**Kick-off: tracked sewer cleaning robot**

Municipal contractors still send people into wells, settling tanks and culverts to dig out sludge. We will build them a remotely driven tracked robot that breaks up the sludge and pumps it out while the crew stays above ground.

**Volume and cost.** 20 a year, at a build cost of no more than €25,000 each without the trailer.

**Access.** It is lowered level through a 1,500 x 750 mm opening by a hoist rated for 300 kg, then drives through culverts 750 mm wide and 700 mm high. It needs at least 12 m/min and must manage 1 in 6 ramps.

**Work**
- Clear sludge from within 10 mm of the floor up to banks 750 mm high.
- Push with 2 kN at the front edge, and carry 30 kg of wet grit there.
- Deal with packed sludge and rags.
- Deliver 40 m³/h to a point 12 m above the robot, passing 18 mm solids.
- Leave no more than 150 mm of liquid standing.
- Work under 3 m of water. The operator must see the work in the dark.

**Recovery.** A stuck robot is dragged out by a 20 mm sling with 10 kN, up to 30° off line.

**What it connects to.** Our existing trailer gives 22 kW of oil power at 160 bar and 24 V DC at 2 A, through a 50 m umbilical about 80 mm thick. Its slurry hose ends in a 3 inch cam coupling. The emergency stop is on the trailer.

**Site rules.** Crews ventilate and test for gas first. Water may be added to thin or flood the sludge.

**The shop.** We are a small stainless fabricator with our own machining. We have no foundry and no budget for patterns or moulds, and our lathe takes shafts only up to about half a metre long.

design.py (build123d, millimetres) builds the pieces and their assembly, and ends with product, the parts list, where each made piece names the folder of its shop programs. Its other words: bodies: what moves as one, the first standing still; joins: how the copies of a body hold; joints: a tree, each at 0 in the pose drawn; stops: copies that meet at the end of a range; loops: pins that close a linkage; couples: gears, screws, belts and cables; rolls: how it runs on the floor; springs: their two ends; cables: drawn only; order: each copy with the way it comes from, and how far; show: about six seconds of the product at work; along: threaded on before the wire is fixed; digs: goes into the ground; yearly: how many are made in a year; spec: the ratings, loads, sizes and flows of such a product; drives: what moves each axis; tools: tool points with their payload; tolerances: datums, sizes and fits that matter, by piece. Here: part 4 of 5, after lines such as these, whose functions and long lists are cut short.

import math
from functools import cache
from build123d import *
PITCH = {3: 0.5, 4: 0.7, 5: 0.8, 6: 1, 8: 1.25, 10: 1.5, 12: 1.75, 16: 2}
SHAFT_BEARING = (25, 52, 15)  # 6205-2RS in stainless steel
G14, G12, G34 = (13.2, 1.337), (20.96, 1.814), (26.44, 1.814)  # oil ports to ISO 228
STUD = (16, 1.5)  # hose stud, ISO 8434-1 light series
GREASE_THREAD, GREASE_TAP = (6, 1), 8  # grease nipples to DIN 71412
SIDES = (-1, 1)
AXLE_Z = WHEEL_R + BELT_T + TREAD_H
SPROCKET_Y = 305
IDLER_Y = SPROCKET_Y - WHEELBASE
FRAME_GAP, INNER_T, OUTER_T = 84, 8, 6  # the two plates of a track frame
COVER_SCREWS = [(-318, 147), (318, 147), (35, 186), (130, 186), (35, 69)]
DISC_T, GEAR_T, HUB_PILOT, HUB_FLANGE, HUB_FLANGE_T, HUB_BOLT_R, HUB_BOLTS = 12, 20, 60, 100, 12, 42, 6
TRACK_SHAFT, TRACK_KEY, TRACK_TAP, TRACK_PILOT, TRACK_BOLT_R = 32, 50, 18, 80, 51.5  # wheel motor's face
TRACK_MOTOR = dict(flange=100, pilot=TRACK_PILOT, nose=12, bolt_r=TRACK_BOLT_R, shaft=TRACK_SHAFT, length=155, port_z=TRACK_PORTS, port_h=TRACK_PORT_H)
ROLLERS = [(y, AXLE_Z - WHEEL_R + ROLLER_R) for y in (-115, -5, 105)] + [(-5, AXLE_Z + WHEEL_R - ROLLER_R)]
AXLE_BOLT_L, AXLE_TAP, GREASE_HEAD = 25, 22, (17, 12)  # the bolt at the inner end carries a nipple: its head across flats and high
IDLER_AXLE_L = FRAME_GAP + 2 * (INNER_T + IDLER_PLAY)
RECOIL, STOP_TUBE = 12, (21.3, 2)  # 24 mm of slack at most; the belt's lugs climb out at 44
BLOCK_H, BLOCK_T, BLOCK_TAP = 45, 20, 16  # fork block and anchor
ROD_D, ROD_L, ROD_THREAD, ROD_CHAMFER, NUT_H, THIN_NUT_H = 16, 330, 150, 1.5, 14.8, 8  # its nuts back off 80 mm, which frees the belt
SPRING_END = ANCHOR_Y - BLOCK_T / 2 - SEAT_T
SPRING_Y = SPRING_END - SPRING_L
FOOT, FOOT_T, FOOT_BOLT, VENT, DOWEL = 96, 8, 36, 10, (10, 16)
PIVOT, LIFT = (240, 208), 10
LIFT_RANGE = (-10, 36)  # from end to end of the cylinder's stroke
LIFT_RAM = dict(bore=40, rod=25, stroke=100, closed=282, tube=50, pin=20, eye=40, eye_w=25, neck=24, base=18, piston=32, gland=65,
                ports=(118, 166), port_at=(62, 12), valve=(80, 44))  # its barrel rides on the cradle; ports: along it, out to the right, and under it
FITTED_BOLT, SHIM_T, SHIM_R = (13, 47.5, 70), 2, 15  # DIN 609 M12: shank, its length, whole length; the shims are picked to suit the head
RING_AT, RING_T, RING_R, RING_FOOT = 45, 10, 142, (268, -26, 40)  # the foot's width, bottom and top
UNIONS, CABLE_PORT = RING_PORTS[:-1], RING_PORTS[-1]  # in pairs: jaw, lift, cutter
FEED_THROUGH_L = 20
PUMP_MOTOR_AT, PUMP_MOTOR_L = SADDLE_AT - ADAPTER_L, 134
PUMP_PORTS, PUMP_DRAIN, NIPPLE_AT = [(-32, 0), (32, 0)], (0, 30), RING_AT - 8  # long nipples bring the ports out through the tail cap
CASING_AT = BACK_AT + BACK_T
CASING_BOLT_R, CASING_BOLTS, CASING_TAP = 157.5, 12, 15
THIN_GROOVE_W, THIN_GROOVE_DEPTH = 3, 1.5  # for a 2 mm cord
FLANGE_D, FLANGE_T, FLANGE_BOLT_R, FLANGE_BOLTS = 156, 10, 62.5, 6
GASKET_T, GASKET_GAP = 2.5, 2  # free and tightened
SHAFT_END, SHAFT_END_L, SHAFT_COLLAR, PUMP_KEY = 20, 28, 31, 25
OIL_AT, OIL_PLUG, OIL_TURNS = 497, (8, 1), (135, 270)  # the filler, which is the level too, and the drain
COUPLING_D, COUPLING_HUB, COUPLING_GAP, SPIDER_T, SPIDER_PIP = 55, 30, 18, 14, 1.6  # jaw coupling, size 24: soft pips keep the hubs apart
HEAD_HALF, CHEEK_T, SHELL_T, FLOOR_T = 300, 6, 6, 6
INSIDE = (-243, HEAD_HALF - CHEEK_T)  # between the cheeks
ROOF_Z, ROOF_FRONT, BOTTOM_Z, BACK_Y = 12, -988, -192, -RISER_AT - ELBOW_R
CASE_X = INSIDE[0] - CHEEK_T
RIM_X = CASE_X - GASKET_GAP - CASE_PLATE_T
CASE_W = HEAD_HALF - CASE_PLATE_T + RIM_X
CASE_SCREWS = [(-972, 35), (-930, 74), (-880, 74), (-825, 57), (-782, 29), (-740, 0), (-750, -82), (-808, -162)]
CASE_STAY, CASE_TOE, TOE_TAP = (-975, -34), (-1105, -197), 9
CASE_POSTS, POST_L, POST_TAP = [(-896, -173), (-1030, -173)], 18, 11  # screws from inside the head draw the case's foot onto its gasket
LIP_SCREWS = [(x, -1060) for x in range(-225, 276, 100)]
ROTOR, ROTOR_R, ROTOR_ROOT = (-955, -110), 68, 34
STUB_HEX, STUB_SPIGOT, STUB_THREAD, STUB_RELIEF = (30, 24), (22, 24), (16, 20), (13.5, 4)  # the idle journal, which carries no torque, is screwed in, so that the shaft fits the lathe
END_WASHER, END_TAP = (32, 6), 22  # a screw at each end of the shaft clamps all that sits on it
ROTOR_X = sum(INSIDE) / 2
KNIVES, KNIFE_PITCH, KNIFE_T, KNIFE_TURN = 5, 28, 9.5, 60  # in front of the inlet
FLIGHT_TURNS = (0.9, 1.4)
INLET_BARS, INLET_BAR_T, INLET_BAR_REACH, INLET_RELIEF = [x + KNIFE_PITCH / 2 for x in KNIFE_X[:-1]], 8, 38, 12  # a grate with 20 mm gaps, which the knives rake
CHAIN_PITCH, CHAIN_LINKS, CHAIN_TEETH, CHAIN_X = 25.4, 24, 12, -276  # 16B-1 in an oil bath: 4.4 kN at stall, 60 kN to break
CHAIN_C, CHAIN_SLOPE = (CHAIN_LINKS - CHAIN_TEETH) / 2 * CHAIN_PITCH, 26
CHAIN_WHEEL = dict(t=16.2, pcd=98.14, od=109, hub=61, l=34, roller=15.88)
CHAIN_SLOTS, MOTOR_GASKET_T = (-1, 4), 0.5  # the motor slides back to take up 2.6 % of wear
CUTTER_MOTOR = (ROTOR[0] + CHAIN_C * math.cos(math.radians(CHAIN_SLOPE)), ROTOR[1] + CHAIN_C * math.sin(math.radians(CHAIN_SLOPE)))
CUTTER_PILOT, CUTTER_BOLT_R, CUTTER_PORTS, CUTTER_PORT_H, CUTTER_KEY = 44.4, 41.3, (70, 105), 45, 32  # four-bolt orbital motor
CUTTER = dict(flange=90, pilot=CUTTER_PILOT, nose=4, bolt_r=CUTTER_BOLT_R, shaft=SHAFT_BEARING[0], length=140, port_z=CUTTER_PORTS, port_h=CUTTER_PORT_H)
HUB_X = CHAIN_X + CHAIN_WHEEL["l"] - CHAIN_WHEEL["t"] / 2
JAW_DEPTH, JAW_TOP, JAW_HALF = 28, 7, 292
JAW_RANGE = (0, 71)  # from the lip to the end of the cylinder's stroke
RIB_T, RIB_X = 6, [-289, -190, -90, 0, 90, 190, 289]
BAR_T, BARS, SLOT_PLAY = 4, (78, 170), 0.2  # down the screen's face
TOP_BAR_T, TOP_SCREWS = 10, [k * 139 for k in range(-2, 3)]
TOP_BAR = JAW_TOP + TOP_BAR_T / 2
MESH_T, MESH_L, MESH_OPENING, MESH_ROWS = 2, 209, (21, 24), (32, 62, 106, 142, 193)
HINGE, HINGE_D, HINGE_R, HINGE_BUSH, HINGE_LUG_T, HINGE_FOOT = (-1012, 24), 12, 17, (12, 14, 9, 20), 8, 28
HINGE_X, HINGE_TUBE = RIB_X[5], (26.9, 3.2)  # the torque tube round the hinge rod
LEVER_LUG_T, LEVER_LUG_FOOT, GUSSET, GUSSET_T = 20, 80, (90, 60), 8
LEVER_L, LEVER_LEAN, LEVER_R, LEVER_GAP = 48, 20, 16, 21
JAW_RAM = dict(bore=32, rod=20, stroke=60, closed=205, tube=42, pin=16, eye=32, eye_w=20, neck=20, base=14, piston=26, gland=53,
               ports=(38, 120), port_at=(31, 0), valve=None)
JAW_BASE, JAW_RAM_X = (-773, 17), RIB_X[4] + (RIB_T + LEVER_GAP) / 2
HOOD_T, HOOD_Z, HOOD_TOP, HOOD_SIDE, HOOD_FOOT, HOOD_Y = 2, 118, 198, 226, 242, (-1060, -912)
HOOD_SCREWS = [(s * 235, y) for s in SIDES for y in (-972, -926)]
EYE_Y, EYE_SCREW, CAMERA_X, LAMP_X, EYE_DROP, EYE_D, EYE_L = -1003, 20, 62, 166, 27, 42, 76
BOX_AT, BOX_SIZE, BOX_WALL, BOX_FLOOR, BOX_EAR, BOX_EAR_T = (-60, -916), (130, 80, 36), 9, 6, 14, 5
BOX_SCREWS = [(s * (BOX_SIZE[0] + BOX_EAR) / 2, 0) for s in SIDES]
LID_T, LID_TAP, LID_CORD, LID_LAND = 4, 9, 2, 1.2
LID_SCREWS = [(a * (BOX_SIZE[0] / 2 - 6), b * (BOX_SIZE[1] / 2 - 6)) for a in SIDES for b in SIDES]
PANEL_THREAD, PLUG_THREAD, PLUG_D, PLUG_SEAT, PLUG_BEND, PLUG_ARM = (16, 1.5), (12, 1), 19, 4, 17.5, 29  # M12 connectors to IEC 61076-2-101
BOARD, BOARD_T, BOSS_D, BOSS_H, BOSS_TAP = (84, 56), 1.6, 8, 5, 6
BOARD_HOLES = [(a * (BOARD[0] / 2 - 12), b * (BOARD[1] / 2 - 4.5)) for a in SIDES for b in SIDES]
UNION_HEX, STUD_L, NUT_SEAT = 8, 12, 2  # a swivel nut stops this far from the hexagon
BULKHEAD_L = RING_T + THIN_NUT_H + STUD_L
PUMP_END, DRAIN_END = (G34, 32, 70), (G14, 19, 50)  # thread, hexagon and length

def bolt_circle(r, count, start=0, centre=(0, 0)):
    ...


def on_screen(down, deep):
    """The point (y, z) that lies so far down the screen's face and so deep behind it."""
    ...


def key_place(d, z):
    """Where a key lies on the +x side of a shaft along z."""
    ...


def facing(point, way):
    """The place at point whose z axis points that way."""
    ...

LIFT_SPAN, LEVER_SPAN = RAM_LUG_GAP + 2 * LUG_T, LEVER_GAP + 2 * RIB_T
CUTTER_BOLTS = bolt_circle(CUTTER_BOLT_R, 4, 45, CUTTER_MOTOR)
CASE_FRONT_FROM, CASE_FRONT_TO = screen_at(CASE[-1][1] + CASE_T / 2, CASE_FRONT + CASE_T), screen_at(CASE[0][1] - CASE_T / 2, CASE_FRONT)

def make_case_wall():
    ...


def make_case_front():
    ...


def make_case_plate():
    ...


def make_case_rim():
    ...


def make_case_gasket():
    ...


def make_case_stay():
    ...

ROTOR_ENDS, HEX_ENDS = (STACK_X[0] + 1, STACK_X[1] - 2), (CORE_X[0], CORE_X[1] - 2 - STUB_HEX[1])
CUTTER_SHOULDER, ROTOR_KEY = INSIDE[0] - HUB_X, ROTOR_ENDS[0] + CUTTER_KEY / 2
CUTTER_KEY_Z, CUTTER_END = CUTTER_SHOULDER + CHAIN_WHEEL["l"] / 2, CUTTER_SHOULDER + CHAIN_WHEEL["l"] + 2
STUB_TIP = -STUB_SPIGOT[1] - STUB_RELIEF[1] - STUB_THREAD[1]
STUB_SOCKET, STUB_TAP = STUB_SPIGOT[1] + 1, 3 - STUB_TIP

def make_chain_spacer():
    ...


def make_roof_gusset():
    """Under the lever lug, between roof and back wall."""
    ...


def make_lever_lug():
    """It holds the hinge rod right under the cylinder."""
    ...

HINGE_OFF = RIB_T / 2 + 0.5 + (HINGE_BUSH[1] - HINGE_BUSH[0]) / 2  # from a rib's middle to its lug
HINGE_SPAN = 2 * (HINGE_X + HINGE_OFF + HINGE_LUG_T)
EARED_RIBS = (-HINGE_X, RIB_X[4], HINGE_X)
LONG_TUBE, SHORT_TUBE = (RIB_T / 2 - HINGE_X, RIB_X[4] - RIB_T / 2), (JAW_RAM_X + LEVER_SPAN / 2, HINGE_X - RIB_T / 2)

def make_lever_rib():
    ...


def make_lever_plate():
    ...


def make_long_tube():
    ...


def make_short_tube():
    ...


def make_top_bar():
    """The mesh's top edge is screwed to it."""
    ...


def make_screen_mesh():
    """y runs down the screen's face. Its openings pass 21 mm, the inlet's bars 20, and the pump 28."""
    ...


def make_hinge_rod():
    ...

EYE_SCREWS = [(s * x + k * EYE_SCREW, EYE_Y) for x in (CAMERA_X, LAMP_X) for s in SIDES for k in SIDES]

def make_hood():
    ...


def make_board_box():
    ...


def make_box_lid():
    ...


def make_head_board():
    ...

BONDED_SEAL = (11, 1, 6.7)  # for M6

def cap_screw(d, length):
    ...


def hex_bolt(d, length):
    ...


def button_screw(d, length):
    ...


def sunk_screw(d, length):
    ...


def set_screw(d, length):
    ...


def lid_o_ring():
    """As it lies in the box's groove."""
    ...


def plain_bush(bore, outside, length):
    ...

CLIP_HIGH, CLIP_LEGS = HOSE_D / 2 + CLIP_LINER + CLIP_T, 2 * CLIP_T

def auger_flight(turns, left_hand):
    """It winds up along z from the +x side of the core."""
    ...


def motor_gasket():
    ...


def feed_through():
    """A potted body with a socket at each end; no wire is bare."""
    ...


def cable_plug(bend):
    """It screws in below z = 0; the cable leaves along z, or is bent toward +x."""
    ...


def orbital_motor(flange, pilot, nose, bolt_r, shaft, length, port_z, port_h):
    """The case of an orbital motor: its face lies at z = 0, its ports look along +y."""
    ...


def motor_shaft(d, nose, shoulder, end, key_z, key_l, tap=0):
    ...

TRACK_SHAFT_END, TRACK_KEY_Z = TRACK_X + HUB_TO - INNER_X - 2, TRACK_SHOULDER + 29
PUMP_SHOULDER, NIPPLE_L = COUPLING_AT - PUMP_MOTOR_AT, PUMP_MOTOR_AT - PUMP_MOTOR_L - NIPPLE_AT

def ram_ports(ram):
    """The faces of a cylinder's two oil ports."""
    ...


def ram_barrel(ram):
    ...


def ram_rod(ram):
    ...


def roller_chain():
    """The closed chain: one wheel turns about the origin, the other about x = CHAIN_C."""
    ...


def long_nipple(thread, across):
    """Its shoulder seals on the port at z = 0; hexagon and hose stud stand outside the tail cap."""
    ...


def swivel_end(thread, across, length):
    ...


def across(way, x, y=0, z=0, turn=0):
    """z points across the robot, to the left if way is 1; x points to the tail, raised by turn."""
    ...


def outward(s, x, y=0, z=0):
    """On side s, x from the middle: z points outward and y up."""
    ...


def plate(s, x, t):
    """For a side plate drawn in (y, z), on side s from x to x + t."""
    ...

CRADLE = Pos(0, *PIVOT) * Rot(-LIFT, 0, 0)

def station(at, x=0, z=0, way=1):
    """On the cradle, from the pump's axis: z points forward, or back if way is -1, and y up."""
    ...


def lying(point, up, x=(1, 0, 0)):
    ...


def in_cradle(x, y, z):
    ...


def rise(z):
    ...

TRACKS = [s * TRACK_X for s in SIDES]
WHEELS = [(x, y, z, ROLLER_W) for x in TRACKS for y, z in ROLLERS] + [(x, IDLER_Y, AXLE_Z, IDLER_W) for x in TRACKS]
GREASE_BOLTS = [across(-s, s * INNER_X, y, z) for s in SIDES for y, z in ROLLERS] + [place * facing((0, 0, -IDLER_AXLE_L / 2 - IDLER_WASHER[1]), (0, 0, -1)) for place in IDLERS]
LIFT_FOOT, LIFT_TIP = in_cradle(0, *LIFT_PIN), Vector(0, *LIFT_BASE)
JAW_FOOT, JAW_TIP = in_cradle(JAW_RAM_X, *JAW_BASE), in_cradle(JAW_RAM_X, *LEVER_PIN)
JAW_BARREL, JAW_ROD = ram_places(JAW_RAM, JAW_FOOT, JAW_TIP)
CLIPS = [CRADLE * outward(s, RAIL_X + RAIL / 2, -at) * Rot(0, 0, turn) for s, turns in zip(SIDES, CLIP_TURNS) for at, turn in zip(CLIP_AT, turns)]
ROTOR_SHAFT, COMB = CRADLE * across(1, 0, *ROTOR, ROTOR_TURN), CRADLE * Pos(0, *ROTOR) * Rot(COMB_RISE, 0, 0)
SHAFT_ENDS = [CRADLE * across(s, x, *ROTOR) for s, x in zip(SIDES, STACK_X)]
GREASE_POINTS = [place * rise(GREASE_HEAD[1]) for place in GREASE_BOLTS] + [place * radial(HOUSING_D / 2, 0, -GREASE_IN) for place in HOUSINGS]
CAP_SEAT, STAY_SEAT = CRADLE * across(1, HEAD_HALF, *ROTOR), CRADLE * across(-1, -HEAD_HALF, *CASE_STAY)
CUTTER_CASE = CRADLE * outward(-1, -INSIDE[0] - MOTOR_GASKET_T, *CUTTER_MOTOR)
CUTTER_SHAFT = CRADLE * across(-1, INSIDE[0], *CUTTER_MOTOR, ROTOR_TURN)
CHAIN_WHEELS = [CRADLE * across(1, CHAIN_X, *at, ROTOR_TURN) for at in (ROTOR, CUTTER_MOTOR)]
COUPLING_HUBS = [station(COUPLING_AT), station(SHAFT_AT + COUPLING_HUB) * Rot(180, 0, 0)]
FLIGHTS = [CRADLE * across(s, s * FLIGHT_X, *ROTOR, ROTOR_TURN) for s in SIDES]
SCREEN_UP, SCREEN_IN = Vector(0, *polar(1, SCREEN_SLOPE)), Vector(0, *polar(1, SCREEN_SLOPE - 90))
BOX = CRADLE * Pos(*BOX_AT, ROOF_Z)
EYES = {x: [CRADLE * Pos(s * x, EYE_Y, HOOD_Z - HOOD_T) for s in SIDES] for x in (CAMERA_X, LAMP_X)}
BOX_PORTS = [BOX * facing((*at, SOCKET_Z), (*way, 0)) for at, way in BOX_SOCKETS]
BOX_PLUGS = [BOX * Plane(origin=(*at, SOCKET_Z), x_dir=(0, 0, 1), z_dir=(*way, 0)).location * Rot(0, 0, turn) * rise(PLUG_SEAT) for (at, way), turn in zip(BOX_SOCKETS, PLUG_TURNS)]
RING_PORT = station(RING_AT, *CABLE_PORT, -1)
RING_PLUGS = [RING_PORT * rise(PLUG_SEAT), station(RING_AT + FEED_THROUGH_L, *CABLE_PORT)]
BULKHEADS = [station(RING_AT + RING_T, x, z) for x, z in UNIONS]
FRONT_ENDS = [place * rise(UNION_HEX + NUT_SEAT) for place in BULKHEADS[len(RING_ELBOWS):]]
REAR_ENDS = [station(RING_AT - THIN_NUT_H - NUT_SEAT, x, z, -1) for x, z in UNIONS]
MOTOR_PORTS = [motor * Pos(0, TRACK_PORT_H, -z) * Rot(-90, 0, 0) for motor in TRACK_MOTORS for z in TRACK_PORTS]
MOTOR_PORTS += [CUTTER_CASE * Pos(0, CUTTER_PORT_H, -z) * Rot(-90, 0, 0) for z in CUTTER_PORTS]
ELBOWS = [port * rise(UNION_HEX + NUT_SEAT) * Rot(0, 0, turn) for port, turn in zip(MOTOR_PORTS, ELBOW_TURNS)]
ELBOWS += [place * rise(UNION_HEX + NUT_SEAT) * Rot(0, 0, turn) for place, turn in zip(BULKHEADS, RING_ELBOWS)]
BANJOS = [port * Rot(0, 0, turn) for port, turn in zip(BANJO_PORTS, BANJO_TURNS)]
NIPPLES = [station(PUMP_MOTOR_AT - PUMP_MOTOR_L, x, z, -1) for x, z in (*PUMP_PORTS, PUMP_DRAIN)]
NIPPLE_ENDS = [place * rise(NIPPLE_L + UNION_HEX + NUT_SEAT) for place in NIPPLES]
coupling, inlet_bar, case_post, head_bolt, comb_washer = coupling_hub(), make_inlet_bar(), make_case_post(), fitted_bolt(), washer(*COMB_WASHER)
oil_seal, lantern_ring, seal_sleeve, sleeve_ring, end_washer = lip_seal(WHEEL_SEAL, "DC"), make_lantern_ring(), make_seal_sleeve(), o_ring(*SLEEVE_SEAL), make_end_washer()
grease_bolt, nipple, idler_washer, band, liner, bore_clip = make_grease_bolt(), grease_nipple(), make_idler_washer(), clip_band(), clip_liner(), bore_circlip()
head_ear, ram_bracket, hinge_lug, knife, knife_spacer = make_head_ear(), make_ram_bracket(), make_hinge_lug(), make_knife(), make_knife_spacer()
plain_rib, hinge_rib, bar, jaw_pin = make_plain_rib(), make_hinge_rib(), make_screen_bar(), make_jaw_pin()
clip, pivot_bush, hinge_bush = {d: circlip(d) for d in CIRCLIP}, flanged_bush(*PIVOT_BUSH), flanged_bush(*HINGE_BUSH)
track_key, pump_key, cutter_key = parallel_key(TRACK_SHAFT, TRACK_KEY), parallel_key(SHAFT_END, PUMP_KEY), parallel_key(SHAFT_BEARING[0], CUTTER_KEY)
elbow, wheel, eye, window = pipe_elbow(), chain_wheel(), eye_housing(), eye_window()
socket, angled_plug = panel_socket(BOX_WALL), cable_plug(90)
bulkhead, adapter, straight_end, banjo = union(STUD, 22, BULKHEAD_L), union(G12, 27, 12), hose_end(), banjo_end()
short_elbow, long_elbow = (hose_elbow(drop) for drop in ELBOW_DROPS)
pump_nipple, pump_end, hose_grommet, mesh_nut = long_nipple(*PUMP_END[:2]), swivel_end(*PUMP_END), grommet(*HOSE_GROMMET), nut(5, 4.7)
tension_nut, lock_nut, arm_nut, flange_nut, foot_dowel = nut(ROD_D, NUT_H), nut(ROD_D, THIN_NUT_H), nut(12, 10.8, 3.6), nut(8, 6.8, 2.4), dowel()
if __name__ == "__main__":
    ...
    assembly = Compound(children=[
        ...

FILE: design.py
        FLIGHTS[0] * auger_flight(FLIGHT_TURNS[0], left_hand=True),  # Right flight-1
        FLIGHTS[1] * auger_flight(FLIGHT_TURNS[1], left_hand=False),  # Left flight-1
        ROTOR_SHAFT * rise(HUB_X) * make_chain_spacer(),  # Chain spacer-1
        *[place * end_washer for place in SHAFT_ENDS],  # End washer
        *[place * rise(END_WASHER[1]) * sunk_screw(8, 25) for place in SHAFT_ENDS],  # End screw
        CUTTER_CASE * orbital_motor(**CUTTER),  # Cutter motor-1
        CUTTER_CASE * motor_gasket(),  # Motor gasket-1
        CUTTER_SHAFT * motor_shaft(SHAFT_BEARING[0], CUTTER["nose"] - MOTOR_GASKET_T, CUTTER_SHOULDER, CUTTER_END, CUTTER_KEY_Z, CUTTER_KEY),  # Cutter motor shaft-1
        *[CRADLE * across(-1, CASE_X, y, z) * hex_bolt(10, 20) for y, z in CUTTER_BOLTS],  # Cutter motor bolt
        *[place * key_place(SHAFT_BEARING[0], z) * cutter_key for place, z in ((ROTOR_SHAFT, ROTOR_KEY), (CUTTER_SHAFT, CUTTER_KEY_Z))],  # Cutter key
        *[place * wheel for place in CHAIN_WHEELS],  # Chain wheel
        *[place * facing((0, d / 2 + 16, length / 2), (0, 1, 0)) * set_screw(6, 16) for places, d, length in ((CHAIN_WHEELS, SHAFT_BEARING[0], CHAIN_WHEEL["l"]), (COUPLING_HUBS, SHAFT_END, COUPLING_HUB)) for place in places],  # Set screw
        CRADLE * across(1, CHAIN_X, *ROTOR, CHAIN_SLOPE) * roller_chain(),  # Chain-1
        CRADLE * across(1, -HEAD_HALF) * make_case_plate(),  # Case plate-1
        CRADLE * across(1, RIM_X - CASE_W) * make_case_wall(),  # Case wall-1
        lying((RIM_X, *CASE_FRONT_FROM), -SCREEN_IN, SCREEN_UP) * make_case_front(),  # Case front-1
        CRADLE * across(1, RIM_X) * make_case_rim(),  # Case rim-1
        CRADLE * across(1, CASE_X - (GASKET_GAP + GASKET_T) / 2) * make_case_gasket(),  # Case gasket-1
        *[CRADLE * across(-1, RIM_X, y, z) * case_post for y, z in CASE_POSTS],  # Case post
        *[CRADLE * across(1, INSIDE[0], y, z) * button_screw(6, 20) for y, z in CASE_POSTS],  # Post screw
        CRADLE * across(-1, RIM_X, *CASE_STAY) * make_case_stay(),  # Case stay-1
        *[CRADLE * across(-1, RIM_X, y, z) * button_screw(5, 10) for y, z in CASE_SCREWS],  # Case screw
        STAY_SEAT * rise(BONDED_SEAL[1]) * cap_screw(6, 60),  # Stay screw-1
        CRADLE * across(-1, -HEAD_HALF, *CASE_TOE) * button_screw(4, 10),  # Toe screw-1

        *[CRADLE * across(1, JAW_RAM_X + s * (LEVER_GAP + RIB_T) / 2 - RIB_T / 2) * ram_bracket for s in SIDES],  # Ram bracket
        *[CRADLE * plate(s, HINGE_X + HINGE_OFF, HINGE_LUG_T) * hinge_lug for s in SIDES],  # Hinge lug
        *[CRADLE * across(-s, s * (HINGE_X + HINGE_OFF), *HINGE) * hinge_bush for s in SIDES],  # Hinge bush
        CRADLE * across(1, JAW_RAM_X - LEVER_LUG_T / 2) * make_lever_lug(),  # Lever lug-1
        CRADLE * across(1, JAW_RAM_X - GUSSET_T / 2) * make_roof_gusset(),  # Roof gusset-1
        CRADLE * across(1, JAW_RAM_X - LEVER_LUG_T / 2, *HINGE) * plain_bush(*HINGE_BUSH[:2], LEVER_LUG_T),  # Lever bush-1
        CRADLE * across(1, 0, *HINGE) * make_hinge_rod(),  # Hinge rod-1
        *[CRADLE * outward(s, HINGE_SPAN / 2, *HINGE) * clip[HINGE_D] for s in SIDES],  # Circlip 12
        *[CRADLE * across(1, x - RIB_T / 2) * plain_rib for x in RIB_X if x not in EARED_RIBS],  # Plain rib
        *[CRADLE * across(1, x - RIB_T / 2) * hinge_rib for x in (-HINGE_X, HINGE_X)],  # Hinge rib
        CRADLE * across(1, LONG_TUBE[0], *HINGE) * make_long_tube(),  # Long tube-1
        CRADLE * across(1, SHORT_TUBE[0], *HINGE) * make_short_tube(),  # Short tube-1
        CRADLE * across(1, RIB_X[4] - RIB_T / 2) * make_lever_rib(),  # Lever rib-1
        CRADLE * across(1, JAW_RAM_X + LEVER_GAP / 2) * make_lever_plate(),  # Lever plate-1
        *[lying((0, *on_screen(down + BAR_T / 2, 0)), SCREEN_UP) * bar for down in BARS],  # Screen bar
        lying((0, *on_screen(JAW_TOP + TOP_BAR_T, 0)), SCREEN_UP) * make_top_bar(),  # Top bar-1
        lying((0, *on_screen(0, JAW_DEPTH)), SCREEN_IN) * make_screen_mesh(),  # Screen mesh-1
        *[lying((x, *on_screen(TOP_BAR, 0)), -SCREEN_IN) * button_screw(5, 35) for x in TOP_SCREWS],  # Mesh screw
        *[lying((x, *on_screen(TOP_BAR, JAW_DEPTH + MESH_T)), SCREEN_IN) * mesh_nut for x in TOP_SCREWS],  # Mesh nut
        JAW_BARREL * ram_barrel(JAW_RAM),  # Jaw cylinder-1
        JAW_ROD * ram_rod(JAW_RAM),  # Jaw rod-1
        *[across(1, *at) * jaw_pin for at in (JAW_FOOT, JAW_TIP)],  # Jaw pin
        *[across(s, x + s * LEVER_SPAN / 2, y, z) * clip[JAW_RAM["pin"]] for x, y, z in (JAW_FOOT, JAW_TIP) for s in SIDES],  # Circlip 16

        CRADLE * make_hood(),  # Hood-1
        *[CRADLE * Pos(x, y, ROOF_Z + HOOD_T) * button_screw(5, 8) for x, y in HOOD_SCREWS],  # Hood screw
        *[CRADLE * Pos(x, y, HOOD_Z) * button_screw(5, 8) for x, y in EYE_SCREWS],  # Eye screw
        *[place * eye for place in EYES[CAMERA_X]],  # Camera
        *[place * window for place in EYES[CAMERA_X]],  # Camera window
        *[place * eye for place in EYES[LAMP_X]],  # Lamp
        *[place * window for place in EYES[LAMP_X]],  # Lamp window
        BOX * make_board_box(),  # Board box-1
        *[BOX * Pos(x, y, BOX_EAR_T) * cap_screw(5, 10) for x, y in BOX_SCREWS],  # Box screw
        BOX * rise(BOX_FLOOR + BOSS_H) * make_head_board(),  # Head board-1
        *[BOX * Pos(x, y, BOX_FLOOR + BOSS_H + BOARD_T) * cap_screw(3, 6) for x, y in BOARD_HOLES],  # Board screw
        BOX * rise(BOX_SIZE[2] - THIN_GROOVE_DEPTH + LID_CORD / 2) * lid_o_ring(),  # Lid O-ring-1
        BOX * rise(BOX_SIZE[2]) * make_box_lid(),  # Box lid-1
        *[BOX * Pos(x, y, BOX_SIZE[2] + LID_T) * cap_screw(4, 12) for x, y in LID_SCREWS],  # Lid screw
        *[place * socket for place in BOX_PORTS[0:4:2]],  # Camera socket
        *[place * socket for place in BOX_PORTS[1:4:2]],  # Lamp socket
        BOX_PORTS[4] * socket,  # Supply socket-1
        RING_PORT * feed_through(),  # Feed-through-1
        *[place * angled_plug for place in BOX_PLUGS[0:4:2]],  # Camera plug
        *[place * angled_plug for place in BOX_PLUGS[1:4:2]],  # Lamp plug
        BOX_PLUGS[4] * angled_plug,  # Supply plug-1
        RING_PLUGS[0] * cable_plug(0),  # Umbilical plug-1
        RING_PLUGS[1] * cable_plug(0),  # Head plug-1

        *[place * bulkhead for place in BULKHEADS],  # Bulkhead union
        *[station(RING_AT, x, z, -1) * lock_nut for x, z in UNIONS],  # Bulkhead nut
        *[place * straight_end for place in FRONT_ENDS + REAR_ENDS],  # Hose end
        *[place * adapter for place in MOTOR_PORTS],  # Port adapter
        *[place * short_elbow for place in ELBOWS[::2]],  # Short hose elbow
        *[place * long_elbow for place in ELBOWS[1::2]],  # Long hose elbow
        *[place * banjo for place in BANJOS],  # Banjo end
        *[place * pump_nipple for place in NIPPLES[:2]],  # Pump nipple
        NIPPLES[2] * long_nipple(*DRAIN_END[:2]),  # Drain nipple-1
        *[place * pump_end for place in NIPPLE_ENDS[:2]],  # Pump hose end
        NIPPLE_ENDS[2] * swivel_end(*DRAIN_END),  # Drain hose end-1
        *[place * band for place in CLIPS],  # Hose clip
        *[place * liner for place in CLIPS],  # Hose clip liner
        *[place * rise(CLIP_LEGS) * button_screw(5, 8) for place in CLIPS],  # Clip screw
    ])


# ================================================================ product
STAINLESS, BRIGHT, POLISHED = "stainless steel 304", "stainless steel", "polished stainless steel"
CLIP_STEEL = "stainless spring steel 301"
JAW_COAT, ROTOR_COAT = "#3b4440 paint", "dark grey paint"
SIDE_NAMES = ("right", "left")


def xyz(vector):
    return [round(c, 3) for c in vector]


def axis_of(place, local=(0, 0, 1)):
    return (place * Pos(*local)).position - place.position


def made(names, material=STAINLESS, finish=BRIGHT):
    return {name: {"folder": name.lower().replace(" ", "_"), "material": material, "finish": finish} for name in names.split(", ")}


def unit(name, grams, material="steel", finish="zinc steel", threads=()):
    return {"bought": name, "material": material, "finish": finish, "grams": grams, **({"threads": list(threads)} if threads else {})}


def thread(size, at, way, length, male=False):
    return {"male": male, "d": size[0], "pitch": size[1], "from": list(at), "to": [a + length * w for a, w in zip(at, way)]}


def orbital_threads(motor):
    return ([thread((10, 1.5), (*at, 0), (0, 0, -1), 18) for at in bolt_circle(motor["bolt_r"], 4, 45)]
            + [thread(G12, (0, motor["port_h"], -z), (0, -1, 0), 14) for z in motor["port_z"]])


def ram_threads(ram):
    return [thread(G14, xyz(port.position), xyz(-axis_of(port)), 12) for port in ram_ports(ram)]


def nipple_threads(size):
    return [thread(size, (0, 0, 0), (0, 0, -1), STUD_L, True), thread(size, (0, 0, NIPPLE_L + UNION_HEX), (0, 0, 1), STUD_L, True)]


def swivel_thread(size):
    return [thread(size, (0, 0, 0), (0, 0, 1), STUD_L - NUT_SEAT)]


def connector(name, grams, threads):
    return unit(f"{name}, IP68, 30 V, 2 A", grams, BRIGHT, BRIGHT, threads)


def union_threads(size, length):
    return [thread(size, (0, 0, 0), (0, 0, -1), length, True), thread(STUD, (0, 0, UNION_HEX), (0, 0, 1), STUD_L, True)]


SWIVEL = swivel_thread(STUD)
SOCKET_THREADS = [thread(PANEL_THREAD, (0, 0, 0), (0, 0, -1), BOX_WALL, True), thread(PLUG_THREAD, (0, 0, PLUG_SEAT), (0, 0, -1), 9)]

FEED_THREADS = [thread(PANEL_THREAD, (0, 0, 0), (0, 0, -1), FEED_THROUGH_L, True), SOCKET_THREADS[1], thread(PLUG_THREAD, (0, 0, -FEED_THROUGH_L), (0, 0, 1), 9)]
PLUG_THREADS = [thread(PLUG_THREAD, (0, 0, 0), (0, 0, -1), 8, True)]
EYE_TAPS = [thread((5, 0.8), (s * EYE_SCREW, 0, 0), (0, 0, -1), 8) for s in SIDES]
WHEEL_MOTOR = "orbital hydraulic wheel motor 200 cm3, 32 mm shaft, 160 bar"
GEAR_MOTOR = "hydraulic gear motor 30 cm3, SAE A flange, rear ports and drain, 200 bar"
ORBITAL_MOTOR = "orbital hydraulic motor 100 cm3, four-bolt flange, 25 mm shaft, 160 bar"
LIFT_CYLINDER = "hydraulic cylinder 40/25 x 100 with double load-holding valve, eye ends for 20 mm pins, 180 bar"
JAW_CYLINDER = "hydraulic cylinder 32/20 x 60, eye ends for 16 mm pins, 180 bar"
FACE_SEAL = "mechanical face seal 25 mm, silicon carbide, nbr bellows"
GRIT_SEAL, HOSE_CLIP = "rotary shaft seal 30 x 47 x 7, type A, nbr", "retaining clamp DIN 3016-1, 16 x 12, stainless band with rubber lining, for M5"
CAMERA, LAMP = "underwater low-light camera 12 V 2 W, balanced video on a twisted pair, IP68", "underwater LED lamp 24 V 10 W, IP68"
# Screws and nuts are A2-70. Those without a nylon insert or a lock nut are set with medium thread locker, which also seals those of the chain case.
# Bearings are stainless, with two rubber seals (2RS); those of the wheels have one, which lets the grease out.
STANDARD = {
    "ISO4762 M3x6": "Board screw", "ISO4762 M4x12": "Lid screw", "ISO4762 M5x10": "Box screw", "ISO4762 M6x12": "Tail screw",
    "ISO4762 M6x25": "Casing screw", "ISO4762 M6x60": "Stay screw", "ISO4762 M8x16": "Chassis screw", "ISO4762 M8x25": "Idler screw, Comb screw",
    "ISO4762 M8x55": "Sprocket screw", "ISO4762 M8x130": "Adapter screw", "ISO4762 M10x30": "Pump motor screw",
    "ISO7380 M4x10": "Toe screw", "ISO7380 M5x8": "Hood screw, Eye screw, Clip screw", "ISO7380 M5x10": "Case screw", "ISO7380 M5x35": "Mesh screw",
    "ISO7380 M6x12": "Bearing cap screw", "ISO7380 M6x20": "Post screw", "ISO7380 M6x30": "Cover screw",
    "ISO10642 M5x12": "Wear plate screw", "ISO10642 M6x16": "Fork screw, Lip screw", "ISO10642 M8x20": "Back plate screw", "ISO10642 M8x25": "End screw",
    "ISO4017 M8x16": "Impeller bolt", "ISO4017 M8x20": "Hub bolt, Anchor bolt", "ISO4017 M8x35": "Flange bolt", "ISO4017 M10x20": "Cutter motor bolt",
    "ISO4017 M10x25": "Track motor bolt, Axle bolt",
    "ISO4026 M6x16": "Set screw", "ISO4032 M5": "Mesh nut", "ISO4032 M16": "Tension nut", "ISO4035 M16": "Lock nut", "ISO4035 M16x1.5": "Bulkhead nut",
    "ISO7040 M8": "Flange nut", "ISO7040 M12": "Head nut", "ISO7089 M8": "Comb washer", "ISO2338 10x16": "Foot dowel",
    "BEARING 6004": "Wheel bearing outer ring, Wheel bearing inner ring", "BEARING 6205": "Shaft bearing outer ring, Shaft bearing inner ring",
    "ORING 295x3": "Casing O-ring", "ORING 115x3": "Back plate O-ring", "ORING 64x3": "Spool O-ring", "ORING 82x2": "Motor O-ring", "ORING 80x2": "Carrier O-ring", "ORING 25x2": "Sleeve O-ring"}

pieces = {
    **made("Cross beam, Beam foot, Pivot lug, Ram lug, Tow eye, Tow gusset, Inner plate, Outer plate, Cover spacer, Sprocket gear, Wheel disc, Hub washer, "
           "Idler hub, Idler axle, Roller, Roller axle, Fork leg, Fork block, Tension rod, Spring seat, Stop tube, Anchor, Rail, Arm, Arm sleeve, "
           "Knee plate, Lifting eye, Tail ring, Pivot ear, Saddle, Tail cap, Bearing spool, Back plate, Outlet, Impeller washer, Wear shim, Neck, "
           "Suction flange, Riser spigot, Riser socket, Head shell, Head floor, Drive cheek, Plain cheek, Head ear, Ear shim, Inlet bar, Rotor housing, Bearing cap, "
           "Case plate, Case wall, Case front, Case rim, Case stay, Case post, Ram bracket, Hinge lug, Lever lug, Roof gusset, Hood, "
           "Idler washer, Grease bolt, Seal carrier, Idle housing, Lantern ring, End washer, Chain spacer, Comb shim"),
    **made("Sprocket hub, Pivot shaft, Lift pin, Pump shaft, Rotor shaft, Idle stub, Knife spacer, Hinge rod, Jaw pin", "stainless steel 420"),  # bar as sold, quenched and tempered to 800 MPa
    **made("Impeller, Wear plate, Dirt cap, Seal sleeve", "stainless steel 420"),  # hardened against the grit
    **made("Recoil spring", "spring steel", "zinc steel"),
    **made("Track cover, Barrel, Pump casing", finish=POLISHED),
    **made("Motor adapter, Board box", "aluminium 6061-T6", "aluminium"),
    **made("Box lid", "aluminium 5052-H32", "aluminium"),
    **made("Plain rib, Hinge rib, Lever rib, Lever plate, Long tube, Short tube, Screen bar, Top bar, Screen mesh", "structural steel S355", JAW_COAT),
    **made("Right core, Left core", "structural steel S355", ROTOR_COAT),
    **made("Knife, Comb", "wear steel 450 HB", "blackened steel"),
    **made("Lip", "wear steel 450 HB", "zinc steel"),
    **made("Flange gasket, Case gasket, Cap gasket", "rubber NBR", "black rubber"),
    **made("Head board", "FR4", "green plastic"),
    **{name: {"bought": size, **({"material": BRIGHT, "finish": BRIGHT} if size.startswith(("ISO", "BEARING")) else {})} for size, names in STANDARD.items() for name in names.split(", ")},
    "Rubber track": unit("rubber track belt 130 x 52.5 x 36, steel cord", 5200, "rubber", "#3a3c40 rubber"),
    "Track motor": unit(WHEEL_MOTOR, 7400, finish="black paint", threads=orbital_threads(TRACK_MOTOR)),
    "Track motor shaft": unit(WHEEL_MOTOR, 850, finish="steel", threads=[thread((8, 1.25), (0, 0, TRACK_SHAFT_END), (0, 0, -1), TRACK_TAP)]),
    "Pump motor": unit(GEAR_MOTOR, 5600, finish="black paint", threads=[thread(size, (*at, -PUMP_MOTOR_L), (0, 0, 1), 14) for size, at in zip((G34, G34, G14), (*PUMP_PORTS, PUMP_DRAIN))]),
    "Pump motor shaft": unit(GEAR_MOTOR, 320, finish="steel"),
    "Cutter motor": unit(ORBITAL_MOTOR, 5600, finish="black paint", threads=orbital_threads(CUTTER)),
    "Cutter motor shaft": unit(ORBITAL_MOTOR, 480, finish="steel"),
    "Lift cylinder": unit(LIFT_CYLINDER, 3200, finish="black paint", threads=ram_threads(LIFT_RAM)),
    "Lift rod": unit(LIFT_CYLINDER, 1279, finish="chrome"),
    "Jaw cylinder": unit(JAW_CYLINDER, 1150, finish="black paint", threads=ram_threads(JAW_RAM)),
    "Jaw rod": unit(JAW_CYLINDER, 600, finish="chrome"),
    "Track key": unit("parallel key DIN6885 A 10 x 8 x 50, steel C45", 30, finish="steel"),
    "Pump key": unit("parallel key DIN6885 A 6 x 6 x 25, stainless steel", 7, BRIGHT, BRIGHT),
    "Cutter key": unit("parallel key DIN6885 A 8 x 7 x 32, steel C45", 13, finish="steel"),
    "Circlip 12": unit("shaft circlip DIN 471 12 x 1, groove 11.5 x 1.1", 0.5, CLIP_STEEL, BRIGHT),
    "Circlip 16": unit("shaft circlip DIN 471 16 x 1, groove 15.2 x 1.1", 0.7, CLIP_STEEL, BRIGHT),
    "Circlip 20": unit("shaft circlip DIN 471 20 x 1.2, groove 19 x 1.3", 1.3, CLIP_STEEL, BRIGHT),
    "Circlip 25": unit("shaft circlip DIN 471 25 x 1.2, groove 23.9 x 1.3", 1.9, CLIP_STEEL, BRIGHT),
    "Bore circlip": unit("bore circlip DIN 472 52 x 2, groove 55 x 2.15", 8.8, CLIP_STEEL, BRIGHT),
    "Pivot bush": unit("flanged composite bush 20 x 23 x 21.5, flange 30", 20, "bronze", "bronze"),
    "Hinge bush": unit("flanged composite bush 12 x 14 x 9, flange 20", 4, "bronze", "bronze"),
    "Lever bush": unit("wrapped composite bush 12 x 14 x 20", 6, "bronze", "bronze"),
    "Oil plug": unit("taper screw plug DIN 906 M8 x 1, stainless steel", 2, BRIGHT, BRIGHT, [thread(OIL_PLUG, (0, 0, 0), (0, 0, -1), 8, True)]),
    "Lid O-ring": unit("O-ring 108 x 2, nbr", 1.3, "rubber NBR", "black rubber"),
    "Grease nipple": unit("stainless cone grease nipple DIN 71412, M6 x 1", 3.1, BRIGHT, BRIGHT, [thread(GREASE_THREAD, (0, 0, 0), (0, 0, -1), 5.5, True)]),
    "Hose clip": unit(HOSE_CLIP, 6.8, BRIGHT, BRIGHT),
    "Hose clip liner": unit(HOSE_CLIP, 1.7, "rubber", "black rubber"),
    "Lip seal": unit("rotary shaft seal 25 x 40 x 7, type AS, nbr", 11.8, "rubber NBR", "black rubber"),
    "Wheel seal": unit(GRIT_SEAL, 15.8, "rubber NBR", "black rubber"),
    "Rotor seal": unit(GRIT_SEAL, 15.8, "rubber NBR", "black rubber"),
    "Oil seal": unit("rotary shaft seal 30 x 47 x 7, type DC with two sprung lips, nbr", 17, "rubber NBR", "black rubber"),
    "Riser seal": unit("double lip seal ring for a 76 mm push-fit pipe, 92 x 8, nbr", 15, "rubber NBR", "black rubber"),
    "Bonded seal": unit("bonded seal M6, 6.7 x 11 x 1, stainless steel and nitrile", 0.4, BRIGHT, BRIGHT),
    "Motor gasket": unit("flange gasket for a four-bolt orbital motor, aramid fibre, 0.5 mm", 5, "aramid fibre", "grey plastic"),
    "Head bolt": unit("fitted bolt DIN 609 M12 x 70, A2-70", 88, BRIGHT, BRIGHT, [thread((12, PITCH[12]), (0, 0, -FITTED_BOLT[1]), (0, 0, -1), FITTED_BOLT[2] - FITTED_BOLT[1], True)]),
    "Coupling": unit("jaw coupling hub, size 24, bore 20, keyway 6, stainless steel", 550, BRIGHT, BRIGHT, [thread((6, 1), (0, COUPLING_D / 2, COUPLING_HUB / 2), (0, -1, 0), 17.5)]),
    "Coupling spider": unit("jaw coupling spider, size 24, 64 Shore D, 75 N m", 16, "TPU", "green plastic"),
    "Right flight": unit("auger flighting 130 x 48 x 6, pitch 100, left hand, 90 long", 490, "structural steel S355", ROTOR_COAT),
    "Left flight": unit("auger flighting 130 x 48 x 6, pitch 100, right hand, 140 long", 760, "structural steel S355", ROTOR_COAT),
    "Face seal seat": unit(FACE_SEAL, 16, "rubber NBR", "black rubber"),
    "Face seal bellows": unit(FACE_SEAL, 45, "rubber NBR", "black rubber"),
    "Hose grommet": unit("rubber grommet for a 40 mm hole, 40 x 30, 2 mm panel", 7, "rubber", "black rubber"),
    "Drain grommet": unit("rubber grommet for a 25 mm hole, 25 x 18, 2 mm panel", 3, "rubber", "black rubber"),
    "Pipe elbow": unit("butt-weld elbow 90 degrees, 76 x 3, radius 95, stainless steel 304", 810, STAINLESS, POLISHED),
    "Chain wheel": unit("sprocket 16B-1, 12 teeth, bore 25, keyway 8", 1090, threads=[thread((6, 1), (0, CHAIN_WHEEL["hub"] / 2, CHAIN_WHEEL["l"] / 2), (0, -1, 0), 18)]),
    "Chain": unit("roller chain 16B-1, simplex, 24 pitches", 1650, finish="steel"),
    "Camera": unit(CAMERA, 240, "aluminium", "black paint", EYE_TAPS),
    "Camera window": unit(CAMERA, 9, "glass", "clear"),
    "Lamp": unit(LAMP, 220, "aluminium", "aluminium", EYE_TAPS),
    "Lamp window": unit(LAMP, 9, "glass", "clear"),
    "Camera socket": connector("panel socket M12 D, 4 pins, with leads", 18, SOCKET_THREADS),
    "Lamp socket": connector("panel socket M12 A, 4 pins, with leads", 18, SOCKET_THREADS),
    "Supply socket": connector("panel socket M12 A, 8 pins, with leads", 20, SOCKET_THREADS),
    "Feed-through": connector("bulkhead feed-through M12 A, 8 pins, potted, plugged from both sides", 35, FEED_THREADS),
    "Camera plug": connector("cable plug M12 D, 4 pins, angled", 40, PLUG_THREADS),
    "Lamp plug": connector("cable plug M12 A, 4 pins, angled", 40, PLUG_THREADS),
    "Supply plug": connector("cable plug M12 A, 8 pins, angled", 40, PLUG_THREADS),
    "Umbilical plug": connector("cable plug M12 A, 8 pins, straight", 40, PLUG_THREADS),
    "Head plug": connector("cable plug M12 A, 8 pins, straight", 40, PLUG_THREADS),
    "Bulkhead union": unit("bulkhead union 10L, M16x1.5, ISO 8434-1", 65, threads=union_threads(STUD, BULKHEAD_L)),
    "Port adapter": unit("stud union 10L, G1/2 to M16x1.5, ISO 8434-1", 75, threads=union_threads(G12, 12)),
    "Hose end": unit("crimped hose end DN10, swivel nut M16x1.5", 70, threads=SWIVEL),
    "Short hose elbow": unit("crimped hose end DN10, 90 degrees, swivel nut M16x1.5", 95, threads=SWIVEL),
    "Long hose elbow": unit("crimped hose end DN10, 90 degrees long drop, swivel nut M16x1.5", 110, threads=SWIVEL),
    "Banjo end": unit("crimped banjo hose end DN10 with hollow bolt G1/4", 95, threads=[thread(G14, (0, 0, 0), (0, 0, -1), 8, True)]),
    "Pump nipple": unit("long stud nipple G3/4 to G3/4, 60 degree cone, 250 bar", 590, threads=nipple_threads(G34)),
    "Drain nipple": unit("long stud nipple G1/4 to G1/4, 60 degree cone", 300, threads=nipple_threads(G14)),
    "Pump hose end": unit("crimped hose end DN19, swivel nut G3/4", 230, threads=swivel_thread(G34)),
    "Drain hose end": unit("crimped hose end DN10, swivel nut G1/4", 55, threads=swivel_thread(G14)),
}
for name in ("Circlip 12", "Circlip 16", "Circlip 20", "Circlip 25", "Bore circlip", "Hose grommet", "Drain grommet"):
    pieces[name]["flexible"] = True
pieces["Fork block"]["threads"] = [thread((ROD_D, PITCH[ROD_D]), (0, 0, BLOCK_T / 2), (0, 0, -1), BLOCK_T)]
pieces["Tension rod"]["threads"] = [thread((ROD_D, PITCH[ROD_D]), (0, 0, 0), (0, 0, 1), ROD_THREAD, True)]
pieces["Grease bolt"]["threads"] = [thread((10, PITCH[10]), (0, 0, -AXLE_BOLT_L), (0, 0, 1), AXLE_TAP, True), thread(GREASE_THREAD, (0, 0, GREASE_HEAD[1]), (0, 0, -1), GREASE_TAP)]
pieces["Idle stub"]["threads"] = [thread((STUB_THREAD[0], PITCH[STUB_THREAD[0]]), (0, 0, STUB_TIP), (0, 0, 1), STUB_THREAD[1], True)]
pieces["Rotor shaft"]["threads"] = [thread((STUB_THREAD[0], PITCH[STUB_THREAD[0]]), (0, 0, HEX_ENDS[1] - STUB_SOCKET), (0, 0, -1), STUB_TAP - STUB_SOCKET)]
pieces["Roller axle"]["threads"] = [thread((10, PITCH[10]), (0, 0, s * FRAME_GAP / 2), (0, 0, -s), AXLE_TAP) for s in SIDES]
pieces["Idler axle"]["threads"] = [thread((10, PITCH[10]), (0, 0, -IDLER_AXLE_L / 2), (0, 0, 1), AXLE_TAP)]


def some(name, count, group=0):
    """The group-th run of so many copies."""
    return [f"{name}-{group * count + k + 1}" for k in range(count)]


def ones(names, n=1):
    return [f"{name}-{n}" for name in names.split(", ")]


X, Y, Z = Vector(1, 0, 0), Vector(0, 1, 0), Vector(0, 0, 1)
AHEAD, ABOVE = axis_of(CRADLE, (0, -1, 0)), axis_of(CRADLE)
ROLLER_COUNT = 2 * len(ROLLERS)
HOUSING_NIPPLES = some("Grease nipple", len(GREASE_POINTS))[len(GREASE_BOLTS):]

# ---------------------------------------------------------------- what moves as one
bodies = {"chassis": []}
for n, side in enumerate(SIDE_NAMES):
    bodies[f"{side} sprocket"] = ones("Track motor shaft, Track key, Sprocket hub, Sprocket gear, Hub washer, Hub bolt", n + 1) + some("Wheel disc", 2, n) + some("Sprocket screw", HUB_BOLTS, n)
    bodies[f"{side} fork"] = (ones("Idler axle, Idler washer, Fork block, Tension rod, Tension nut", n + 1) + some("Fork leg", 2, n) + some("Fork screw", 4, n) + some("Lock nut", 2, n) + [f"Spring seat-{2 * n + 1}"]
                              + some("Wheel bearing inner ring", 2, ROLLER_COUNT + n) + some("Dirt cap", 2, ROLLER_COUNT + n) + ones("Grease bolt, Grease nipple", ROLLER_COUNT + n + 1))
    bodies[f"{side} idler"] = ones("Idler hub", n + 1) + some("Wheel disc", 2, 2 + n) + some("Idler screw", HUB_BOLTS, n) + some("Wheel bearing outer ring", 2, ROLLER_COUNT + n) + some("Wheel seal", 2, ROLLER_COUNT + n)
for k in range(ROLLER_COUNT):
    bodies[f"roller {k + 1}"] = ones("Roller", k + 1) + some("Wheel bearing outer ring", 2, k) + some("Wheel seal", 2, k)
bodies["lift barrel"] = ["Lift cylinder-1"] + some("Banjo end", 2)
bodies["lift rod"] = ["Lift rod-1"]
bodies["jaw barrel"] = ["Jaw cylinder-1"] + some("Banjo end", 2, 1)
bodies["jaw rod"] = ["Jaw rod-1"]
bodies["impeller"] = (ones("Pump motor shaft, Coupling spider, Pump shaft, Circlip 25, Face seal bellows, Impeller, Impeller washer, Impeller bolt")
                      + some("Coupling", 2) + some("Set screw", 2, 1) + some("Pump key", 3) + some("Shaft bearing inner ring", 2))
bodies["rotor"] = (ones("Rotor shaft, Idle stub, Right core, Left core, Right flight, Left flight, Chain spacer, Cutter key, Chain wheel, Set screw") + some("Knife", KNIVES) + some("Knife spacer", KNIVES - 1)
                   + [copy for n in (1, 2) for copy in ones("Seal sleeve, Sleeve O-ring, End washer, End screw", n)] + some("Shaft bearing inner ring", 2, 1))
bodies["cutter drive"] = ["Cutter motor shaft-1"] + ones("Cutter key, Chain wheel, Set screw", 2)
RIBS = some("Plain rib", 4) + some("Hinge rib", 2) + ["Lever rib-1"]
bodies["jaw"] = (RIBS + ones("Lever plate, Long tube, Short tube, Top bar, Screen mesh") + some("Screen bar", len(BARS)) + ["Jaw pin-2"] + some("Circlip 16", 2, 1)
                 + some("Mesh screw", len(TOP_SCREWS)) + some("Mesh nut", len(TOP_SCREWS)))
bodies["cradle"] = (
    ones("Tail ring, Saddle, Barrel, Tail cap, Drain grommet, Pump motor, Motor adapter, Bearing spool, Lip seal, Face seal seat, Spool O-ring, Motor O-ring, Back plate O-ring, Back plate, Outlet, "
         "Casing O-ring, Pump casing, Wear plate, Wear shim, Neck, Flange gasket, Riser spigot, Riser socket, Riser seal, Head shell, Head floor, Drive cheek, Plain cheek, Comb, Lip, "
         "Bearing cap, Cutter motor, Chain, Case plate, Case wall, Case front, Case rim, Case stay, Stay screw, Toe screw, Hinge rod, Jaw pin, Hood, Board box, Head board, "
         "Lever lug, Roof gusset, Lever bush, Lid O-ring, Box lid, Drain nipple, Drain hose end, Case gasket, Cap gasket, Motor gasket, Supply plug, Umbilical plug, "
         "Seal carrier, Carrier O-ring, Rotor housing, Idle housing, Comb shim, Bonded seal, Supply socket, Feed-through, Head plug")
    + [copy for name, count in {
        "Rail": 2, "Arm": 2, "Arm sleeve": 4, "Knee plate": 2, "Pivot ear": 2, "Pivot bush": 2, "Tail screw": 6, "Hose grommet": 2, "Pump motor screw": 2, "Adapter screw": 4,
        "Shaft bearing outer ring": 4, "Bore circlip": 2, "Back plate screw": 4, "Casing screw": CASING_BOLTS, "Wear plate screw": 3, "Suction flange": 2, "Flange bolt": FLANGE_BOLTS,
        "Flange nut": FLANGE_BOLTS, "Pipe elbow": 2, "Head ear": 2, "Head bolt": 4, "Head nut": 4, "Lip screw": len(LIP_SCREWS), "Comb screw": 4, "Comb washer": 4,
        "Bearing cap screw": 4, "Cutter motor bolt": 4, "Case screw": len(CASE_SCREWS), "Ram bracket": 2, "Hinge lug": 2, "Hinge bush": 2, "Circlip 12": 2, "Circlip 16": 2,
        "Hood screw": 4, "Eye screw": 8, "Camera": 2, "Camera window": 2, "Lamp": 2, "Lamp window": 2, "Box screw": 2, "Board screw": 4, "Lid screw": 4,
        "Lifting eye": 2, "Ear shim": 2, "Inlet bar": len(INLET_BARS), "Rotor seal": 2, "Lantern ring": 2, "Oil seal": 2, "Case post": 2, "Post screw": 2, "Oil plug": 4,
        "Camera socket": 2, "Lamp socket": 2, "Camera plug": 2, "Lamp plug": 2, "Hose clip": len(CLIPS), "Hose clip liner": len(CLIPS), "Clip screw": len(CLIPS),
        "Bulkhead union": len(UNIONS), "Bulkhead nut": len(UNIONS), "Pump nipple": 2, "Hose end": len(FRONT_ENDS + REAR_ENDS), "Pump hose end": 2}.items() for copy in some(name, count)]
    + HOUSING_NIPPLES + some("Ram lug", 2, 1) + ["Lift pin-2"] + some("Circlip 20", 2, 3) + some("Port adapter", 2, 2) + [copy for n in (3, 4) for copy in ones("Short hose elbow, Long hose elbow", n)])


# ---------------------------------------------------------------- joins: TIG welds, and pressed bearings, bushes, pins and seals
def joined(kind, first, others):
    return [[first, other, kind] for other in others]


joins = joined("weld", "Cross beam-1", ["Beam foot-1", "Beam foot-3"])
joins += joined("weld", "Cross beam-2", ["Beam foot-2", "Beam foot-4", "Tow eye-1"] + some("Tow gusset", 2) + some("Pivot lug", 4) + some("Ram lug", 2))
joins += joined("weld", "Tow eye-1", some("Tow gusset", 2))
joins += joined("weld", "Tail ring-1", some("Rail", 2) + some("Pivot ear", 2)) + joined("weld", "Saddle-1", some("Rail", 2) + some("Ram lug", 2, 1))
for n in (1, 2):
    joins += joined("press", f"Beam foot-{2 * n}", some("Foot dowel", 2, n - 1)) + joined("press", f"Hinge lug-{n}", ones("Hinge bush", n))
    joins += joined("weld", f"Arm-{n}", ones("Rail, Knee plate", n) + some("Arm sleeve", 2, n - 1)) + joined("weld", f"Rail-{n}", ones("Knee plate, Lifting eye", n))
    joins += joined("weld", f"Spring seat-{2 * n}", ones("Stop tube", n))
    joins += joined("press", f"Pivot ear-{n}", ones("Pivot bush", n)) + joined("weld", f"Pipe elbow-{n}", [("Riser spigot-1", "Riser socket-1")[n - 1]])
    joins += joined("press", ("Rotor housing-1", "Idle housing-1")[n - 1], ones("Rotor seal, Oil seal", n))
joins += joined("weld", "Neck-1", ["Pump casing-1", "Suction flange-1"]) + joined("weld", "Pipe elbow-1", ["Suction flange-2"]) + joined("weld", "Back plate-1", ["Outlet-1"])
joins += joined("press", "Bearing spool-1", ["Lip seal-1"]) + joined("press", "Seal carrier-1", ["Face seal seat-1"]) + joined("press", "Pump shaft-1", some("Shaft bearing inner ring", 2))
for holder, ring in (("Bearing spool-1", "Spool O-ring-1"), ("Motor adapter-1", "Motor O-ring-1"), ("Seal carrier-1", "Carrier O-ring-1"), *zip(some("Seal sleeve", 2), some("Sleeve O-ring", 2))):
    joins += joined("press", holder, [ring])
joins += joined("weld", "Head shell-1", ones("Head floor, Drive cheek, Plain cheek, Roof gusset") + ["Pipe elbow-2"] + some("Head ear", 2) + some("Ram bracket", 2) + some("Hinge lug", 2) + ["Lever lug-1"])
joins += joined("weld", "Head floor-1", ones("Drive cheek, Plain cheek") + some("Inlet bar", len(INLET_BARS))) + joined("weld", "Head shell-1", some("Inlet bar", len(INLET_BARS)))
joins += joined("weld", "Drive cheek-1", ["Rotor housing-1"]) + joined("weld", "Plain cheek-1", ["Idle housing-1"])
joins += joined("weld", "Right core-1", ["Right flight-1"]) + joined("weld", "Left core-1", ["Left flight-1"]) + joined("press", "Riser socket-1", ["Riser seal-1"])
joins += joined("weld", "Case plate-1", ones("Case wall, Case front, Case stay")) + joined("weld", "Case wall-1", ["Case front-1"])  # the case is welded oil-tight
joins += joined("weld", "Case rim-1", ones("Case wall, Case front") + some("Case post", 2))
joins += joined("press", "Lever lug-1", ["Lever bush-1"])
joins += joined("weld", "Long tube-1", ["Hinge rib-1", "Lever rib-1"]) + joined("weld", "Short tube-1", ["Hinge rib-2", "Lever plate-1"])
for bar_copy in some("Screen bar", len(BARS)) + ["Top bar-1"]:
    joins += joined("weld", bar_copy, RIBS)
joins += joined("weld", "Screen mesh-1", RIBS) + joined("weld", "Top bar-1", ["Lever plate-1"])
for k, (wheel_copy, axle) in enumerate(zip(some("Roller", ROLLER_COUNT) + some("Idler hub", 2), some("Roller axle", ROLLER_COUNT) + some("Idler axle", 2))):
    joins += joined("press", wheel_copy, some("Wheel bearing outer ring", 2, k) + some("Wheel seal", 2, k)) + joined("press", axle, some("Dirt cap", 2, k))


# ---------------------------------------------------------------- joints
def joint(name, on, moves, at, axis, kind="hinge", **more):
    return {"name": name, "type": kind, "on": on, "moves": moves, "at": xyz(at), "axis": [round(c, 6) for c in axis], **more}


def ram_joints(name, on, foot, tip, ram):
    out = (tip - foot).length - ram["closed"]
    return [joint(f"{name} barrel", on, f"{name} barrel", foot, X),
            joint(f"{name} rod", f"{name} barrel", f"{name} rod", foot, (tip - foot).normalized(), "slide", range=[round(-out, 2), round(ram["stroke"] - out, 2)])]


joints, stops, couples, springs = [], [], [], []
for n, (side, x) in enumerate(zip(SIDE_NAMES, TRACKS), 1):
    joints += [joint(f"{side} track", "chassis", f"{side} sprocket", (x, SPROCKET_Y, AXLE_Z), X),
               joint(f"{side} take-up", "chassis", f"{side} fork", (x, IDLER_Y, AXLE_Z), Y, "slide", range=[0, RECOIL]),
               joint(f"{side} idler", f"{side} fork", f"{side} idler", (x, IDLER_Y, AXLE_Z), X)]
    stops += [{"joint": f"{side} take-up", "at": 0, "between": [f"Wheel disc-{2 * n + 4}", f"Rubber track-{n}"]},
              {"joint": f"{side} take-up", "at": RECOIL, "between": [f"Spring seat-{2 * n - 1}", f"Stop tube-{n}"]}]
    driven = [(f"{side} idler", f"Wheel disc-{2 * n + 4}")] + [(name.replace("-", " ").lower(), name) for name in some("Roller", len(ROLLERS), n - 1)]
    couples += [{"follows": follower, "drive": f"{side} track", "between": [wheel_copy, f"Sprocket gear-{n}"], "belt": f"Rubber track-{n}"} for follower, wheel_copy in driven]
    springs += [{"copy": f"Recoil spring-{n}", "from": ["chassis", [x, SPRING_END, AXLE_Z]], "to": [f"{side} fork", [x, SPRING_Y, AXLE_Z]]}]
joints += [joint(f"roller {k + 1}", "chassis", f"roller {k + 1}", WHEELS[k][:3], X) for k in range(ROLLER_COUNT)]
joints += [joint("lift", "chassis", "cradle", (0, *PIVOT), -X, range=list(LIFT_RANGE)), *ram_joints("lift", "cradle", LIFT_FOOT, LIFT_TIP, LIFT_RAM),
           joint("pump", "cradle", "impeller", station(CASING_AT).position, AHEAD),
           joint("cutter", "cradle", "cutter drive", in_cradle(CHAIN_X, *CUTTER_MOTOR), X),
           joint("rotor", "cradle", "rotor", in_cradle(ROTOR_X, *ROTOR), X),
           joint("jaw", "cradle", "jaw", in_cradle(0, *HINGE), -X, range=list(JAW_RANGE)), *ram_joints("jaw", "cradle", JAW_FOOT, JAW_TIP, JAW_RAM)]
stops += [{"joint": "jaw", "at": JAW_RANGE[0], "between": ["Lever rib-1", "Lip-1"]}]
couples += [{"follows": "rotor", "drive": "cutter", "between": some("Chain wheel", 2), "belt": "Chain-1"}]
loops = [{"between": ["lift rod", "chassis"], "at": xyz(LIFT_TIP), "axis": [1, 0, 0]}, {"between": ["jaw rod", "jaw"], "at": xyz(JAW_TIP), "axis": [1, 0, 0]}]


# ---------------------------------------------------------------- order of assembly
def put(copies, way=None, travel=60):
    step = {"put": [copies] if isinstance(copies, str) else copies}
    return step if way is None else {**step, "from": [round(c, 6) for c in way], "travel": travel}


def bring(copies, *moves):
    """Several straight moves, from its place outward."""
    return {**put(copies), "path": [xyz(move) for move in moves]}


def group(name, steps, way, travel=60):
    return [{"group": name, "steps": steps}, bring(f"@{name}", *way) if isinstance(way, list) else put(f"@{name}", way, travel)]


def bearing(kind, n):
    return [f"{kind} bearing outer ring-{n}", f"{kind} bearing inner ring-{n}"]


def wheel_steps(k, wheel_copy, axle):
    steps = [put(wheel_copy), put(bearing("Wheel", 2 * k + 1), -X), put(axle, X, 120), put(bearing("Wheel", 2 * k + 2), X)]
    return steps + [put(f"{name}-{2 * k + n}", X * s) for name in ("Wheel seal", "Dirt cap") for n, s in enumerate(SIDES, 1)]


def track_steps(n):
    """One track unit, built on its inner plate."""
    out, copy = X * SIDES[n], lambda names: ones(names, n + 1)
    sprocket = [put(copy("Sprocket hub")), put(f"Wheel disc-{2 * n + 1}", out, 80), put(copy("Sprocket gear"), out), put(f"Wheel disc-{2 * n + 2}", out), put(some("Sprocket screw", HUB_BOLTS, n), out, 70)]
    idler = wheel_steps(ROLLER_COUNT + n, f"Idler hub-{n + 1}", f"Idler axle-{n + 1}")
    for v, way in enumerate((-out, out)):
        idler += [put(f"Wheel disc-{2 * n + 5 + v}", way), put(some("Idler screw", 3, 2 * n + v), way)]
    idler += [put(f"Fork leg-{2 * n + 1}", -X), put(copy("Fork block"), Y), put(some("Fork screw", 2, 2 * n), -X), put(f"Fork leg-{2 * n + 2}", X), put(some("Fork screw", 2, 2 * n + 1), X)]
    rod = [put(copy("Tension rod")), put(copy("Tension nut"), -Y, ROD_THREAD), put(f"Lock nut-{2 * n + 2}", -Y, ROD_THREAD), put(f"Lock nut-{2 * n + 1}", -Y)]
    idler += group(f"{SIDE_NAMES[n]} tension rod", rod, Y, 30)
    idler += [put(f"Spring seat-{2 * n + 1}", Y, ROD_L), put(copy("Recoil spring"), Y, ROD_L),
              *group(f"{SIDE_NAMES[n]} recoil stop", [put(f"Spring seat-{2 * n + 2}"), put(copy("Stop tube"), -Y)], Y, ROD_L), put(copy("Anchor"), Y, ROD_L)]
    steps = [put(copy("Inner plate")), put(copy("Track motor, Track motor shaft"), -out, 90), put(some("Track motor bolt", 4, n), out), put(copy("Track key"), Y * SIDES[n], 20),
             *group(f"{SIDE_NAMES[n]} sprocket", sprocket, out, 90), put(copy("Hub washer"), out), put(copy("Hub bolt"), out)]
    for k in range(n * len(ROLLERS), (n + 1) * len(ROLLERS)):
        steps += group(f"roller {k + 1}", wheel_steps(k, f"Roller-{k + 1}", f"Roller axle-{k + 1}"), out, 100)
    steps += [*group(f"{SIDE_NAMES[n]} idler", idler, out, 110), put(copy("Idler washer"), -out),
              *[put(some(name, len(ROLLERS), n) + ones(name, ROLLER_COUNT + n + 1), -out) for name in ("Grease bolt", "Grease nipple")],
              put(some("Anchor bolt", 2, 2 * n), -out),
              {"put": copy("Rubber track"), "in_place": "wound"},  # the endless belt is slid on from the side with the tension nuts backed off
              put(copy("Outer plate"), out), put(some("Axle bolt", len(ROLLERS), n), out), put(some("Anchor bolt", 2, 2 * n + 1), out),
              put(some("Cover spacer", len(COVER_SCREWS), n), out), put(copy("Track cover"), out), put(some("Cover screw", len(COVER_SCREWS), n), out)]
    return steps


def pinned(pin_copy, clips, travel):
    return [put(pin_copy, X, travel), put(clips[0], -X, 10), put(clips[1], X, 10)]


def each(copies, places, travel=30):
    return [put(copy, axis_of(place), travel) for copy, place in zip(copies, places)]


rear_frame = [put("Cross beam-2"), put("Beam foot-2", -X), put("Beam foot-4", X), put(["Pivot lug-1", "Pivot lug-3"], Z, FOOT), put(["Pivot lug-2", "Pivot lug-4"], Z, FOOT),
              put(some("Ram lug", 2), -Y), put("Tow eye-1", Y), put("Tow gusset-1", Z), put("Tow gusset-2", -Z), put(some("Foot dowel", 2), -X, 20), put(some("Foot dowel", 2, 1), X, 20)]
front_frame = [put("Cross beam-1"), put("Beam foot-1", -X), put("Beam foot-3", X)]
cradle = [put("Tail ring-1"), put(some("Pivot ear", 2), -AHEAD), put(some("Rail", 2), AHEAD), put("Saddle-1", AHEAD, 150), put(some("Ram lug", 2, 1), -AHEAD),
          put(some("Arm", 2), -ABOVE), put("Knee plate-1", -X), put("Knee plate-2", X), put(some("Arm sleeve", 2), -X), put(some("Arm sleeve", 2, 1), X),
          put(some("Lifting eye", 2), ABOVE), put("Pivot bush-1", -X), put("Pivot bush-2", X)]
spindle = [put("Pump shaft-1"), put(bearing("Shaft", 1), -AHEAD, 80), put(bearing("Shaft", 2), AHEAD, 110), put("Circlip 25-1", -AHEAD, 50), put("Pump key-2", X, 30)]
casing = [put("Pump casing-1"), put("Neck-1", AHEAD), put("Suction flange-1", AHEAD), put("Wear shim-1", -AHEAD), put("Wear plate-1", -AHEAD), put(some("Wear plate screw", 3), -AHEAD)]
